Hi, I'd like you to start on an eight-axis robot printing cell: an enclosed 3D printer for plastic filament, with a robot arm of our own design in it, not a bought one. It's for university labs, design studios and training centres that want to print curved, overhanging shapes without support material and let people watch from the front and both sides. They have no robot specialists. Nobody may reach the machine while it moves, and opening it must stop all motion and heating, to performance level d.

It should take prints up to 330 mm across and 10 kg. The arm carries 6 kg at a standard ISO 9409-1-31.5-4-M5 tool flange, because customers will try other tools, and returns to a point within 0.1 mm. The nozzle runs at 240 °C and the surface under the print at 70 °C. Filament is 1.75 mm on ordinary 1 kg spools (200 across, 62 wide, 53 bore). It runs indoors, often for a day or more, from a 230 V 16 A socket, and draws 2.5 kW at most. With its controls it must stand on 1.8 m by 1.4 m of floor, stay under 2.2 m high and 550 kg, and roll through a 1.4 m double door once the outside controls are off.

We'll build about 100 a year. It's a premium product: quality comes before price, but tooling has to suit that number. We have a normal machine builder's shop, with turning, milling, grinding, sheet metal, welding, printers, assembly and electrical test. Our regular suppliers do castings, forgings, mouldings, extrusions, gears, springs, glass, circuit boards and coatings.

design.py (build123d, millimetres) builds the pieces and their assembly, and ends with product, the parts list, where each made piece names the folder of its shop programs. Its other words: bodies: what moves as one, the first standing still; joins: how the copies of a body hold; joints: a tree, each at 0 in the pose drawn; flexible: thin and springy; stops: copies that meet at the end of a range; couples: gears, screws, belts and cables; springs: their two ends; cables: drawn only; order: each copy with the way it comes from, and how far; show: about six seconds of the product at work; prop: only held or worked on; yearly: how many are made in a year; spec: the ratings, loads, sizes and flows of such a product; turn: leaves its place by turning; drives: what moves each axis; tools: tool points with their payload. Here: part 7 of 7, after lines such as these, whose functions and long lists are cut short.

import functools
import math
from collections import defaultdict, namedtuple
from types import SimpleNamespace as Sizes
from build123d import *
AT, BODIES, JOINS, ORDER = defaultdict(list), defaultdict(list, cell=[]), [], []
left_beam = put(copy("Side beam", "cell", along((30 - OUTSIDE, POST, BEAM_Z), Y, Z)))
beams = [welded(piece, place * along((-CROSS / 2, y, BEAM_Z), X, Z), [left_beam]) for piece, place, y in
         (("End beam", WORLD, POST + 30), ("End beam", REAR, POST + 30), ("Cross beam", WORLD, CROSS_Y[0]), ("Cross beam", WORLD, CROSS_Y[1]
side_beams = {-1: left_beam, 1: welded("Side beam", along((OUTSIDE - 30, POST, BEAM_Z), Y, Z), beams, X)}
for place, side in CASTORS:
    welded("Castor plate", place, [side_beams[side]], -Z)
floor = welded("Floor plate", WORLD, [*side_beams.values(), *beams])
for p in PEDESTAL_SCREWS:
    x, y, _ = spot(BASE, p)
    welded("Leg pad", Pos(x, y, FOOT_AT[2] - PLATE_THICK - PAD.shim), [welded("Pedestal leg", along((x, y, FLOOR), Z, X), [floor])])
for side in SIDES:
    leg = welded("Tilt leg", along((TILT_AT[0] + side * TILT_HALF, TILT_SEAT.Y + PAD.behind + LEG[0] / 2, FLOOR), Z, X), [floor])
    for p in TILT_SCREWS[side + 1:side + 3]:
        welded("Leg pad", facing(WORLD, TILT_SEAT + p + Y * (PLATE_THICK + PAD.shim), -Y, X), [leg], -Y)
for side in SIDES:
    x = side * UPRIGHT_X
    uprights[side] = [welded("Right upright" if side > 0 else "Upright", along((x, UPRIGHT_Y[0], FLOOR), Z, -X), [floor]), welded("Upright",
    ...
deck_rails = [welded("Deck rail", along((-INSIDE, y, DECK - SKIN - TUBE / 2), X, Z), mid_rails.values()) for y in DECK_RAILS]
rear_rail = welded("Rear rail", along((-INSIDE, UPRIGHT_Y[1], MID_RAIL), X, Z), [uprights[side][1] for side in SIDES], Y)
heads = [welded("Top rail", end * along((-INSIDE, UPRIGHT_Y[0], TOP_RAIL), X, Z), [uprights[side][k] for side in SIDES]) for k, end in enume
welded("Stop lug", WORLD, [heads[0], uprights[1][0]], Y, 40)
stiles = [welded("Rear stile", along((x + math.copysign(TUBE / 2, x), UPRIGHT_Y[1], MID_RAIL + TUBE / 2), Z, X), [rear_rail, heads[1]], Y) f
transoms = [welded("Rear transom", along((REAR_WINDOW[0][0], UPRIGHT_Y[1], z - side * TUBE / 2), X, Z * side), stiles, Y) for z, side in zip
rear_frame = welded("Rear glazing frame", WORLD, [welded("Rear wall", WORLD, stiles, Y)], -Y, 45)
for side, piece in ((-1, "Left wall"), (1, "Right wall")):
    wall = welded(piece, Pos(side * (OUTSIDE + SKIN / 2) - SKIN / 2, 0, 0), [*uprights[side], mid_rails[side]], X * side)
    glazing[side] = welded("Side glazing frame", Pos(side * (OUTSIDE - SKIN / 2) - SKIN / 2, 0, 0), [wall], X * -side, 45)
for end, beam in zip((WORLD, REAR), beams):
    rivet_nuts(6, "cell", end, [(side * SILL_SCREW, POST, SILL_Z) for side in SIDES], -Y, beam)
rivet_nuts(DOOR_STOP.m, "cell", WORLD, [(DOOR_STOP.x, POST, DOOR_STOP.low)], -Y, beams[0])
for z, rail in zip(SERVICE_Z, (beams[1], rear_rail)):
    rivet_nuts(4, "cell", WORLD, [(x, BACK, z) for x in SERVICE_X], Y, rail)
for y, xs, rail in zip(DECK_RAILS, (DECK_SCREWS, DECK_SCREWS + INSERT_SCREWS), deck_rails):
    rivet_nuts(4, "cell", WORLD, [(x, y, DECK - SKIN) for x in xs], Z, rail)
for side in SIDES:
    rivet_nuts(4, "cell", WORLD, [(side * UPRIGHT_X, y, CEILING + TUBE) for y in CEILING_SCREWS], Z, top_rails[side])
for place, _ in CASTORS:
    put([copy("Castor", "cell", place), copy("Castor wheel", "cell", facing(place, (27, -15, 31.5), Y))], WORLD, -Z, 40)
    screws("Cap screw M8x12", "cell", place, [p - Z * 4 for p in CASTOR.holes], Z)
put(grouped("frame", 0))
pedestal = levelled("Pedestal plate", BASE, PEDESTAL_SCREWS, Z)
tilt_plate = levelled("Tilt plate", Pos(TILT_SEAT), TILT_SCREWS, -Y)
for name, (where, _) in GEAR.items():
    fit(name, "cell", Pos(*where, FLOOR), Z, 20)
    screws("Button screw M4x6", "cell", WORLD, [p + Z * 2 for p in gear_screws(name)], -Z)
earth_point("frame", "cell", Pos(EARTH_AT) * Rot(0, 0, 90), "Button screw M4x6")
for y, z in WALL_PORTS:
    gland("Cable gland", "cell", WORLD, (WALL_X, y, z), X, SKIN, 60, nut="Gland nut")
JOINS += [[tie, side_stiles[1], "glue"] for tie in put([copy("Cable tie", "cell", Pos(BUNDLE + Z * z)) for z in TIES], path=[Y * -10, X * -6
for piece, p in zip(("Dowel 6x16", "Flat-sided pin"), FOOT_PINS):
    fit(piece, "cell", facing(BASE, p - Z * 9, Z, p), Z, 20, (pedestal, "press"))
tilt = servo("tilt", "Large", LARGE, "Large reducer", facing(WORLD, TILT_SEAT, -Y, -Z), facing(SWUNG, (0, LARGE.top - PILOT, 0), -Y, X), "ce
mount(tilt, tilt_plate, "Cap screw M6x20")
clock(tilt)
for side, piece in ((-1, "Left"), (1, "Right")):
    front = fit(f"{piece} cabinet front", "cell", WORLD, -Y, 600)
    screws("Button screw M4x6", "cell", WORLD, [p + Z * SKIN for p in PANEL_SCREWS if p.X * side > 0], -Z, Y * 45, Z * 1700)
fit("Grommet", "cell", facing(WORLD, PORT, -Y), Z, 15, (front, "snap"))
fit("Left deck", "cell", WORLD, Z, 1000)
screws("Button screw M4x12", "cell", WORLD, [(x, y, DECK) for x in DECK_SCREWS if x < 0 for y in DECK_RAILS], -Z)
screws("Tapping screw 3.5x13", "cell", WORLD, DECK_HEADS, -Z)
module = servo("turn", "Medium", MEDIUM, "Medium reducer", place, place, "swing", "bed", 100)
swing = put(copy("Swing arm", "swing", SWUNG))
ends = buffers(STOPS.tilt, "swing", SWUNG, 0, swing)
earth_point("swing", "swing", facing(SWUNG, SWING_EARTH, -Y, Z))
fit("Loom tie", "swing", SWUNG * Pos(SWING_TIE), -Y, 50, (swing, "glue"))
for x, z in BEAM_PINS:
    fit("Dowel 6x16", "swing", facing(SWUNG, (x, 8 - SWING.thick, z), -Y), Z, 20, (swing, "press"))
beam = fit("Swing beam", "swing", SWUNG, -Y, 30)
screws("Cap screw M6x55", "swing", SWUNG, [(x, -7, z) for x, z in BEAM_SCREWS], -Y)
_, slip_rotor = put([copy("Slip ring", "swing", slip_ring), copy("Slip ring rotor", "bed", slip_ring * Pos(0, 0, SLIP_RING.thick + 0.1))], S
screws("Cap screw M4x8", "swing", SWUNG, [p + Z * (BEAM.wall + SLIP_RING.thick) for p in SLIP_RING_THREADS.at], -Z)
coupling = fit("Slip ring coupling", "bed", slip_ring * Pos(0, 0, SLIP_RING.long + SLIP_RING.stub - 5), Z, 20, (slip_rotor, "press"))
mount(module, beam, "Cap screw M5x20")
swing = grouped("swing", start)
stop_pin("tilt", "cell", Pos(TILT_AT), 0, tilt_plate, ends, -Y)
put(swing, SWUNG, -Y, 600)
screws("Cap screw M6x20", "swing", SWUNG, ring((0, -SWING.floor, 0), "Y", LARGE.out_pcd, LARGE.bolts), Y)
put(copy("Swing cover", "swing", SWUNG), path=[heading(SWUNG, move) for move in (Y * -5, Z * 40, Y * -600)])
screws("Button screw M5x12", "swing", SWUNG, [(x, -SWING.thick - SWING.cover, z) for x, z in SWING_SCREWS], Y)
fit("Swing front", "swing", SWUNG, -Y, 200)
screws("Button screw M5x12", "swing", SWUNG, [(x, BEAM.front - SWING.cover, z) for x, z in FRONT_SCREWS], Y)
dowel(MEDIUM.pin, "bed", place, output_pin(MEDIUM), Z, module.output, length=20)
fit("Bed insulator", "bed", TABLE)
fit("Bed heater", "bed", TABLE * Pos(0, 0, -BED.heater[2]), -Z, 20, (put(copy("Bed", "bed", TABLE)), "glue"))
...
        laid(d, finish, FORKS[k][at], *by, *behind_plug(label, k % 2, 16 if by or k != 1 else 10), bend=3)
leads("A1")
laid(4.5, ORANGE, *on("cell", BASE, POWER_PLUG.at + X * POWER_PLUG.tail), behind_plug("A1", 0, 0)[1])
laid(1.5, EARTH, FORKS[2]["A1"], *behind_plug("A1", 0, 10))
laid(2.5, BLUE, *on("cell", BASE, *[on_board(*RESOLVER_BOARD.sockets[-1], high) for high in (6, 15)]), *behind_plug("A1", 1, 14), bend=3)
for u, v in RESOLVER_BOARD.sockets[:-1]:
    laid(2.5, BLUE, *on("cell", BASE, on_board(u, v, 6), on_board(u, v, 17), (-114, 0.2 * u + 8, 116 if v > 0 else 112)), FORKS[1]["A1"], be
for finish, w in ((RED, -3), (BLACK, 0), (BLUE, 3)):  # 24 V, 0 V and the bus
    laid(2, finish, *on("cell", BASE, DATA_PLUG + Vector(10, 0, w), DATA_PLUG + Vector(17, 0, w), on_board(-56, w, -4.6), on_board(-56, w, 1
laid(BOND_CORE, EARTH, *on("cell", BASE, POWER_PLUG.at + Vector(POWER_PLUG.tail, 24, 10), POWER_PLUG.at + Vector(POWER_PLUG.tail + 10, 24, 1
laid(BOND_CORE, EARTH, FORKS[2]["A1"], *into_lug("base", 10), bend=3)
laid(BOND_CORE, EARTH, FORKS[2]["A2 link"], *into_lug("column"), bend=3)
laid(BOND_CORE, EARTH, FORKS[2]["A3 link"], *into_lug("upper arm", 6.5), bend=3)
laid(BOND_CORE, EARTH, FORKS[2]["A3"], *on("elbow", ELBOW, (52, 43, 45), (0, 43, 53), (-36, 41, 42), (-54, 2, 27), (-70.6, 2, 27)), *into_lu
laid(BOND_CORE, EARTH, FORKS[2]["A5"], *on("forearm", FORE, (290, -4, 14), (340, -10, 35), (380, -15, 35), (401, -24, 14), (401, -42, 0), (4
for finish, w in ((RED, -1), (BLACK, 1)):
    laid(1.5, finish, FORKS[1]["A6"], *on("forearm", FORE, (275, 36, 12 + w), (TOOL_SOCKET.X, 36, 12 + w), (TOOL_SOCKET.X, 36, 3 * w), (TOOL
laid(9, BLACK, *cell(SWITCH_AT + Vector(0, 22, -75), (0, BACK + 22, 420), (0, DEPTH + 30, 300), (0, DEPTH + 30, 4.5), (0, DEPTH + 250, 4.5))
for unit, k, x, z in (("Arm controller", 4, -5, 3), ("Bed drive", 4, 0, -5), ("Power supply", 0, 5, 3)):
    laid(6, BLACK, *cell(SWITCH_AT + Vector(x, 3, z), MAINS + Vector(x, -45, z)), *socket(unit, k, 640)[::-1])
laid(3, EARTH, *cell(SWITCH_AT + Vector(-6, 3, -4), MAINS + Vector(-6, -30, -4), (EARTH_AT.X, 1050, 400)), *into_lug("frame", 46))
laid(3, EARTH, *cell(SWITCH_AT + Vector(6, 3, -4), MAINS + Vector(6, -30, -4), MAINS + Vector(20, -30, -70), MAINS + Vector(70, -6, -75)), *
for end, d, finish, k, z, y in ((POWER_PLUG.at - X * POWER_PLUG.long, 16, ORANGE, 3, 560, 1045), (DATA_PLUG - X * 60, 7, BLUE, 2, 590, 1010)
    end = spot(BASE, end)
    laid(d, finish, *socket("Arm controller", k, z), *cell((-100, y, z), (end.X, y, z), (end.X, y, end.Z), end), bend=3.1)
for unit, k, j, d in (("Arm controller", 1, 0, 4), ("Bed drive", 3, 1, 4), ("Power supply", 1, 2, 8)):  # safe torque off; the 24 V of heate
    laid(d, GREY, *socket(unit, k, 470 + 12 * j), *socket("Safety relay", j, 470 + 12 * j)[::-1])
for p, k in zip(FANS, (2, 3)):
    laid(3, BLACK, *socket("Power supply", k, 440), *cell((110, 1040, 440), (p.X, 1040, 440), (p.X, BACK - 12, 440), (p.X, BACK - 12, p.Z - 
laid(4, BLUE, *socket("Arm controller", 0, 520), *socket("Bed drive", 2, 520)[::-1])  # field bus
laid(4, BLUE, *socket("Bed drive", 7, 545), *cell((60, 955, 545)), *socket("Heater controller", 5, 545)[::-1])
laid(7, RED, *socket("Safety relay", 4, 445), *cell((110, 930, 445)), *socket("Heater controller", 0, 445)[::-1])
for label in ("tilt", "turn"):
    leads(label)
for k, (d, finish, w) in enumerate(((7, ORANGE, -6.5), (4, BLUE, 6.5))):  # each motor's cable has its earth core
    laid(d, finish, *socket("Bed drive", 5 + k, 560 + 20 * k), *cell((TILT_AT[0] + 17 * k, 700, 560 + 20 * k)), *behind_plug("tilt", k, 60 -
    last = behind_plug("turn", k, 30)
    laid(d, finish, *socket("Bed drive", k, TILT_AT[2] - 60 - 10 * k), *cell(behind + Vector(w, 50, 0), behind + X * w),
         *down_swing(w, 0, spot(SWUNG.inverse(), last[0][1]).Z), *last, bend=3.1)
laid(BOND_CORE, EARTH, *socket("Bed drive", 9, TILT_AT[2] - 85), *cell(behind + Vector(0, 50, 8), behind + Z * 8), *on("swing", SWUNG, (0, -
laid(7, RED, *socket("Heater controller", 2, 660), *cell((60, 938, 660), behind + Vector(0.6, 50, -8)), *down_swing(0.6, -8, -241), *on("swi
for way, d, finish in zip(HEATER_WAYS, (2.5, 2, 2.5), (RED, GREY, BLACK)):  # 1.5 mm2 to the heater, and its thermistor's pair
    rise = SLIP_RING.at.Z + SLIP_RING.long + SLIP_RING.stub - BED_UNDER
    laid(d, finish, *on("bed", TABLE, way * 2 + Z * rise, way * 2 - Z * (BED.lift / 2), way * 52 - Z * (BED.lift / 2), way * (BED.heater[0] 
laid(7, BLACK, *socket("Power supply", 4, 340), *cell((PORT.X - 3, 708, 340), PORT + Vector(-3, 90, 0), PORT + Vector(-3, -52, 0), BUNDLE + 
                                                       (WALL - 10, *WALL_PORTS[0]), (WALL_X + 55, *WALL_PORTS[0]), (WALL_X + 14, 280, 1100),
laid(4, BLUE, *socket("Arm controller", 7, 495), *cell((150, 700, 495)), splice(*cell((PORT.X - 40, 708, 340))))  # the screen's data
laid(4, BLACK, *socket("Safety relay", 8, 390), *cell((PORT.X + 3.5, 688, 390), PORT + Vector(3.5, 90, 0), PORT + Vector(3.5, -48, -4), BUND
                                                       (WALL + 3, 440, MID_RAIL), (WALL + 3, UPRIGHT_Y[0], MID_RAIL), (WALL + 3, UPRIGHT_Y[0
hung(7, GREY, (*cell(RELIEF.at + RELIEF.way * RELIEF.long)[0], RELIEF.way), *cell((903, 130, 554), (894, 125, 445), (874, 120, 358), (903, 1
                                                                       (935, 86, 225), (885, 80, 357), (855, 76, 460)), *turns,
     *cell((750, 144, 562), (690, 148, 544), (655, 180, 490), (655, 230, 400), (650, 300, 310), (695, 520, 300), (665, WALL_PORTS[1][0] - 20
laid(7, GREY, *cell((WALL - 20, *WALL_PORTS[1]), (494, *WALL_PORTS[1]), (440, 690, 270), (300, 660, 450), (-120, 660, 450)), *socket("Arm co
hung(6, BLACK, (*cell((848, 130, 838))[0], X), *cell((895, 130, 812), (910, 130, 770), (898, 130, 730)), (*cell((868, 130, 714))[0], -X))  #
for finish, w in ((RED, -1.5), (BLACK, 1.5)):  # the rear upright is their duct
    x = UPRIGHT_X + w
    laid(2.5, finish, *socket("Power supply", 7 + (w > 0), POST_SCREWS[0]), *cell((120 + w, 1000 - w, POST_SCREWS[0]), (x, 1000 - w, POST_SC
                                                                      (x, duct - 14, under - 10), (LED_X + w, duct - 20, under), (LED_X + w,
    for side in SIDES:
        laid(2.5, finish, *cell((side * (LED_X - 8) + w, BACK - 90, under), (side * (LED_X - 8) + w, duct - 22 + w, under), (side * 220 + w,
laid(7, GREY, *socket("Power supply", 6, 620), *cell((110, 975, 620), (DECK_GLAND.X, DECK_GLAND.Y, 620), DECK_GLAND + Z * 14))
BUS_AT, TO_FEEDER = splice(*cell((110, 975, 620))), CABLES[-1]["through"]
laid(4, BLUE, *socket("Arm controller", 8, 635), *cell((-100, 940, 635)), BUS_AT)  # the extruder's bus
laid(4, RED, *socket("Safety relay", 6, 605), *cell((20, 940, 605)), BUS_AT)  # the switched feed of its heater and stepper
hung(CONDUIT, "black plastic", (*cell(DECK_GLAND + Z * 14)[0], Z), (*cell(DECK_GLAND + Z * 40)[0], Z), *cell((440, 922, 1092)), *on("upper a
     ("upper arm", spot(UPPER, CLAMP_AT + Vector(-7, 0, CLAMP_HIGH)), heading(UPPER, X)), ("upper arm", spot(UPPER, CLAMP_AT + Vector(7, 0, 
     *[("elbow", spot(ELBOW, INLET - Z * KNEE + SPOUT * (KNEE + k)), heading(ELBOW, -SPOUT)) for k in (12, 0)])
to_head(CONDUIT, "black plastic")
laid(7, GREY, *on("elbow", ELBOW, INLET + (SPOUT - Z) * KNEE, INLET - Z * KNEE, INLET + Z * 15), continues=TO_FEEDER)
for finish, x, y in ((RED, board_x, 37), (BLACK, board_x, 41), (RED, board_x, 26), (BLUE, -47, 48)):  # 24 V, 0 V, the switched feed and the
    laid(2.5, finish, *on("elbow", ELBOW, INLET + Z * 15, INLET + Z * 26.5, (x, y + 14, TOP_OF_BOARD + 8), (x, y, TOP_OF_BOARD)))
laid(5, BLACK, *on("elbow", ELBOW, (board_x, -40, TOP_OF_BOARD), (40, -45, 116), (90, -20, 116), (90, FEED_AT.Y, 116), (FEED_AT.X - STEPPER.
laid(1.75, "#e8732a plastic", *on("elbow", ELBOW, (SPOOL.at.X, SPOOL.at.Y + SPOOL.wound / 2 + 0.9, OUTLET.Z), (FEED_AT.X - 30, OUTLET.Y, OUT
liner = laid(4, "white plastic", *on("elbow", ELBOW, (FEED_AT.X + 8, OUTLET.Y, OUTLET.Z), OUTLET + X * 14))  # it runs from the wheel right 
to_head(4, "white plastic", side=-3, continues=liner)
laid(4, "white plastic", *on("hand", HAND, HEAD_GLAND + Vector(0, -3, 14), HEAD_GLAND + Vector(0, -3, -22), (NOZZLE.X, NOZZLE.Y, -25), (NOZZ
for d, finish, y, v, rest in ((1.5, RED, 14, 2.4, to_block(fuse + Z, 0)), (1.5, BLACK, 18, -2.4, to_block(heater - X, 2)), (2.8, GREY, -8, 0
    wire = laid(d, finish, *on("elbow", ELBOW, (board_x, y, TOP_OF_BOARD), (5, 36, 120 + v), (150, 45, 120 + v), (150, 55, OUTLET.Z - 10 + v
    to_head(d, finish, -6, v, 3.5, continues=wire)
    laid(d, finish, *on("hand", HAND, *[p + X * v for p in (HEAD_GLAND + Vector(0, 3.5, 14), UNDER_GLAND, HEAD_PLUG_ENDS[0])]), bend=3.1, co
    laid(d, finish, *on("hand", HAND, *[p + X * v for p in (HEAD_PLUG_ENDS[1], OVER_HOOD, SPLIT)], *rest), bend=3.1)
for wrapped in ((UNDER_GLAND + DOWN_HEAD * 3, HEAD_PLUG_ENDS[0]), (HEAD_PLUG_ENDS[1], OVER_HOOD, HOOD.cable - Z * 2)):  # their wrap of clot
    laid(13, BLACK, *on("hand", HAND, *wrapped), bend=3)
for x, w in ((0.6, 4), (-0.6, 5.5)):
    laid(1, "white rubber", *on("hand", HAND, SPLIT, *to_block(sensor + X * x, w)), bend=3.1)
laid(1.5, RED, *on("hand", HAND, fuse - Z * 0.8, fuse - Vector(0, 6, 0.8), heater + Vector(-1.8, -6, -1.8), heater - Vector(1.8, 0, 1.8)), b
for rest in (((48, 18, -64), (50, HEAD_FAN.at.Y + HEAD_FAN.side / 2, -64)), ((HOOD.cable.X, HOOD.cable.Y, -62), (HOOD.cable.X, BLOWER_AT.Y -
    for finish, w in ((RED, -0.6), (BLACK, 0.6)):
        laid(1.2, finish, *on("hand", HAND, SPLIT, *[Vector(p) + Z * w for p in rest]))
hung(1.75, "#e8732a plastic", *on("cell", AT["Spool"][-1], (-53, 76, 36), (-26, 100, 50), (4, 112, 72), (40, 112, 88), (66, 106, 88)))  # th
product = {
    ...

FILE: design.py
    # Supply: 230 V 16 A comes through the fused main switch and feeds the arm controller (2 kVA), the bed drive (1.2 kW) and the 24 V 25 A supply.
    # Earth: frame, service panel, swing, base, column, upper arm, elbow and forearm each have an earth point on a core of 2.5 mm2, and each motor an earth core in its plug.
    # Only 24 V lies beyond the forearm and on the bed.
    # 320 V rail of the arm controller: motors A1 and A2 (10 A peak, 0.75 mm2), A3 (6 A, 0.5 mm2), A4 to A6 (2 A, 0.25 mm2), and 24 V 0.4 A for each brake (0.14 mm2):
    # 30 cores and earth, by the power connector and the motor loom. The ten cores of A5 and A6 go on through the wrist plug in the elbow; their earth core has its own earth point there.
    # Resolvers and winding thermistors A1 to A6: by the resolver loom to the resolver board in the base (24 V 0.4 A), which has a tracking converter for each axis
    # and stores the turn counts when the supply fails; then by the base connector to the arm controller. A5 and A6 each pass a signal plug in the elbow, that of A6 with the tool socket's pair.
    # 320 V rail of the bed drive: tilt motor (10 A peak) and turn motor (6 A), with their brakes, resolvers and thermistors.
    # 24 V rail: screen (1.7 A), lamps (2.5 A), cabinet fans (0.4 A), the extruder board (0.5 A, by the conduit), and, through the safety relay, both heaters and the stepper (13.5 A, in 2.5 mm2).
    # Heater controller: bed heater (10 A) and its thermistor, through the tilt shaft and the slip ring.
    # The bus joins the arm controller to the bed drive, the heater controller, the extruder board and the screen.
    # Extruder board: two head fans and the thermistor, which stay on when the door opens; the stepper's driver (1.4 A) and the cartridge heater (2.1 A) have the switched feed,
    # and the heater has a thermal fuse in its block. The eight cores of heater, fans and thermistor pass the head plug. It has no filament sensor
    # The door's interlock and the pendant's emergency stop are wired in two channels to the safety relay; it takes the torque off all drives, drops the brakes and cuts both heaters and the stepper.
    # The pendant's key can't heat the nozzle past an open door: filament is threaded cold, and purged with the door shut.
    "cables": CABLES,
    "order": ORDER,
    "show": [
        {"move": {"turn": 360, "feed": 43, "spool": -3}, "seconds": 2, "steady": True},
        {"move": {"A2": -14, "A3": 14}, "seconds": 0.5},
        {"move": {"A1": 22, "A2": -24, "A3": 20, "A4": 30, "A5": -25, "A6": 40, "tilt": -60, "turn": 450}, "seconds": 1.4},
        {"move": {"A1": 0, "A2": -14, "A3": 14, "A4": 0, "A5": 0, "A6": 0, "tilt": 0, "turn": 360}, "seconds": 1.4},
        {"move": {"A2": 0, "A3": 0}, "seconds": 0.5},
        {"move": {"turn": 540, "feed": 65, "spool": -4.5}, "seconds": 1, "steady": True},
    ],
    "spec": {"grams": 430000, "size": [1595, None, 1950], "volts": 230, "watts": 2500, "hot": {"Cartridge heater-1": 240, "Bed heater-1": 70}},
}
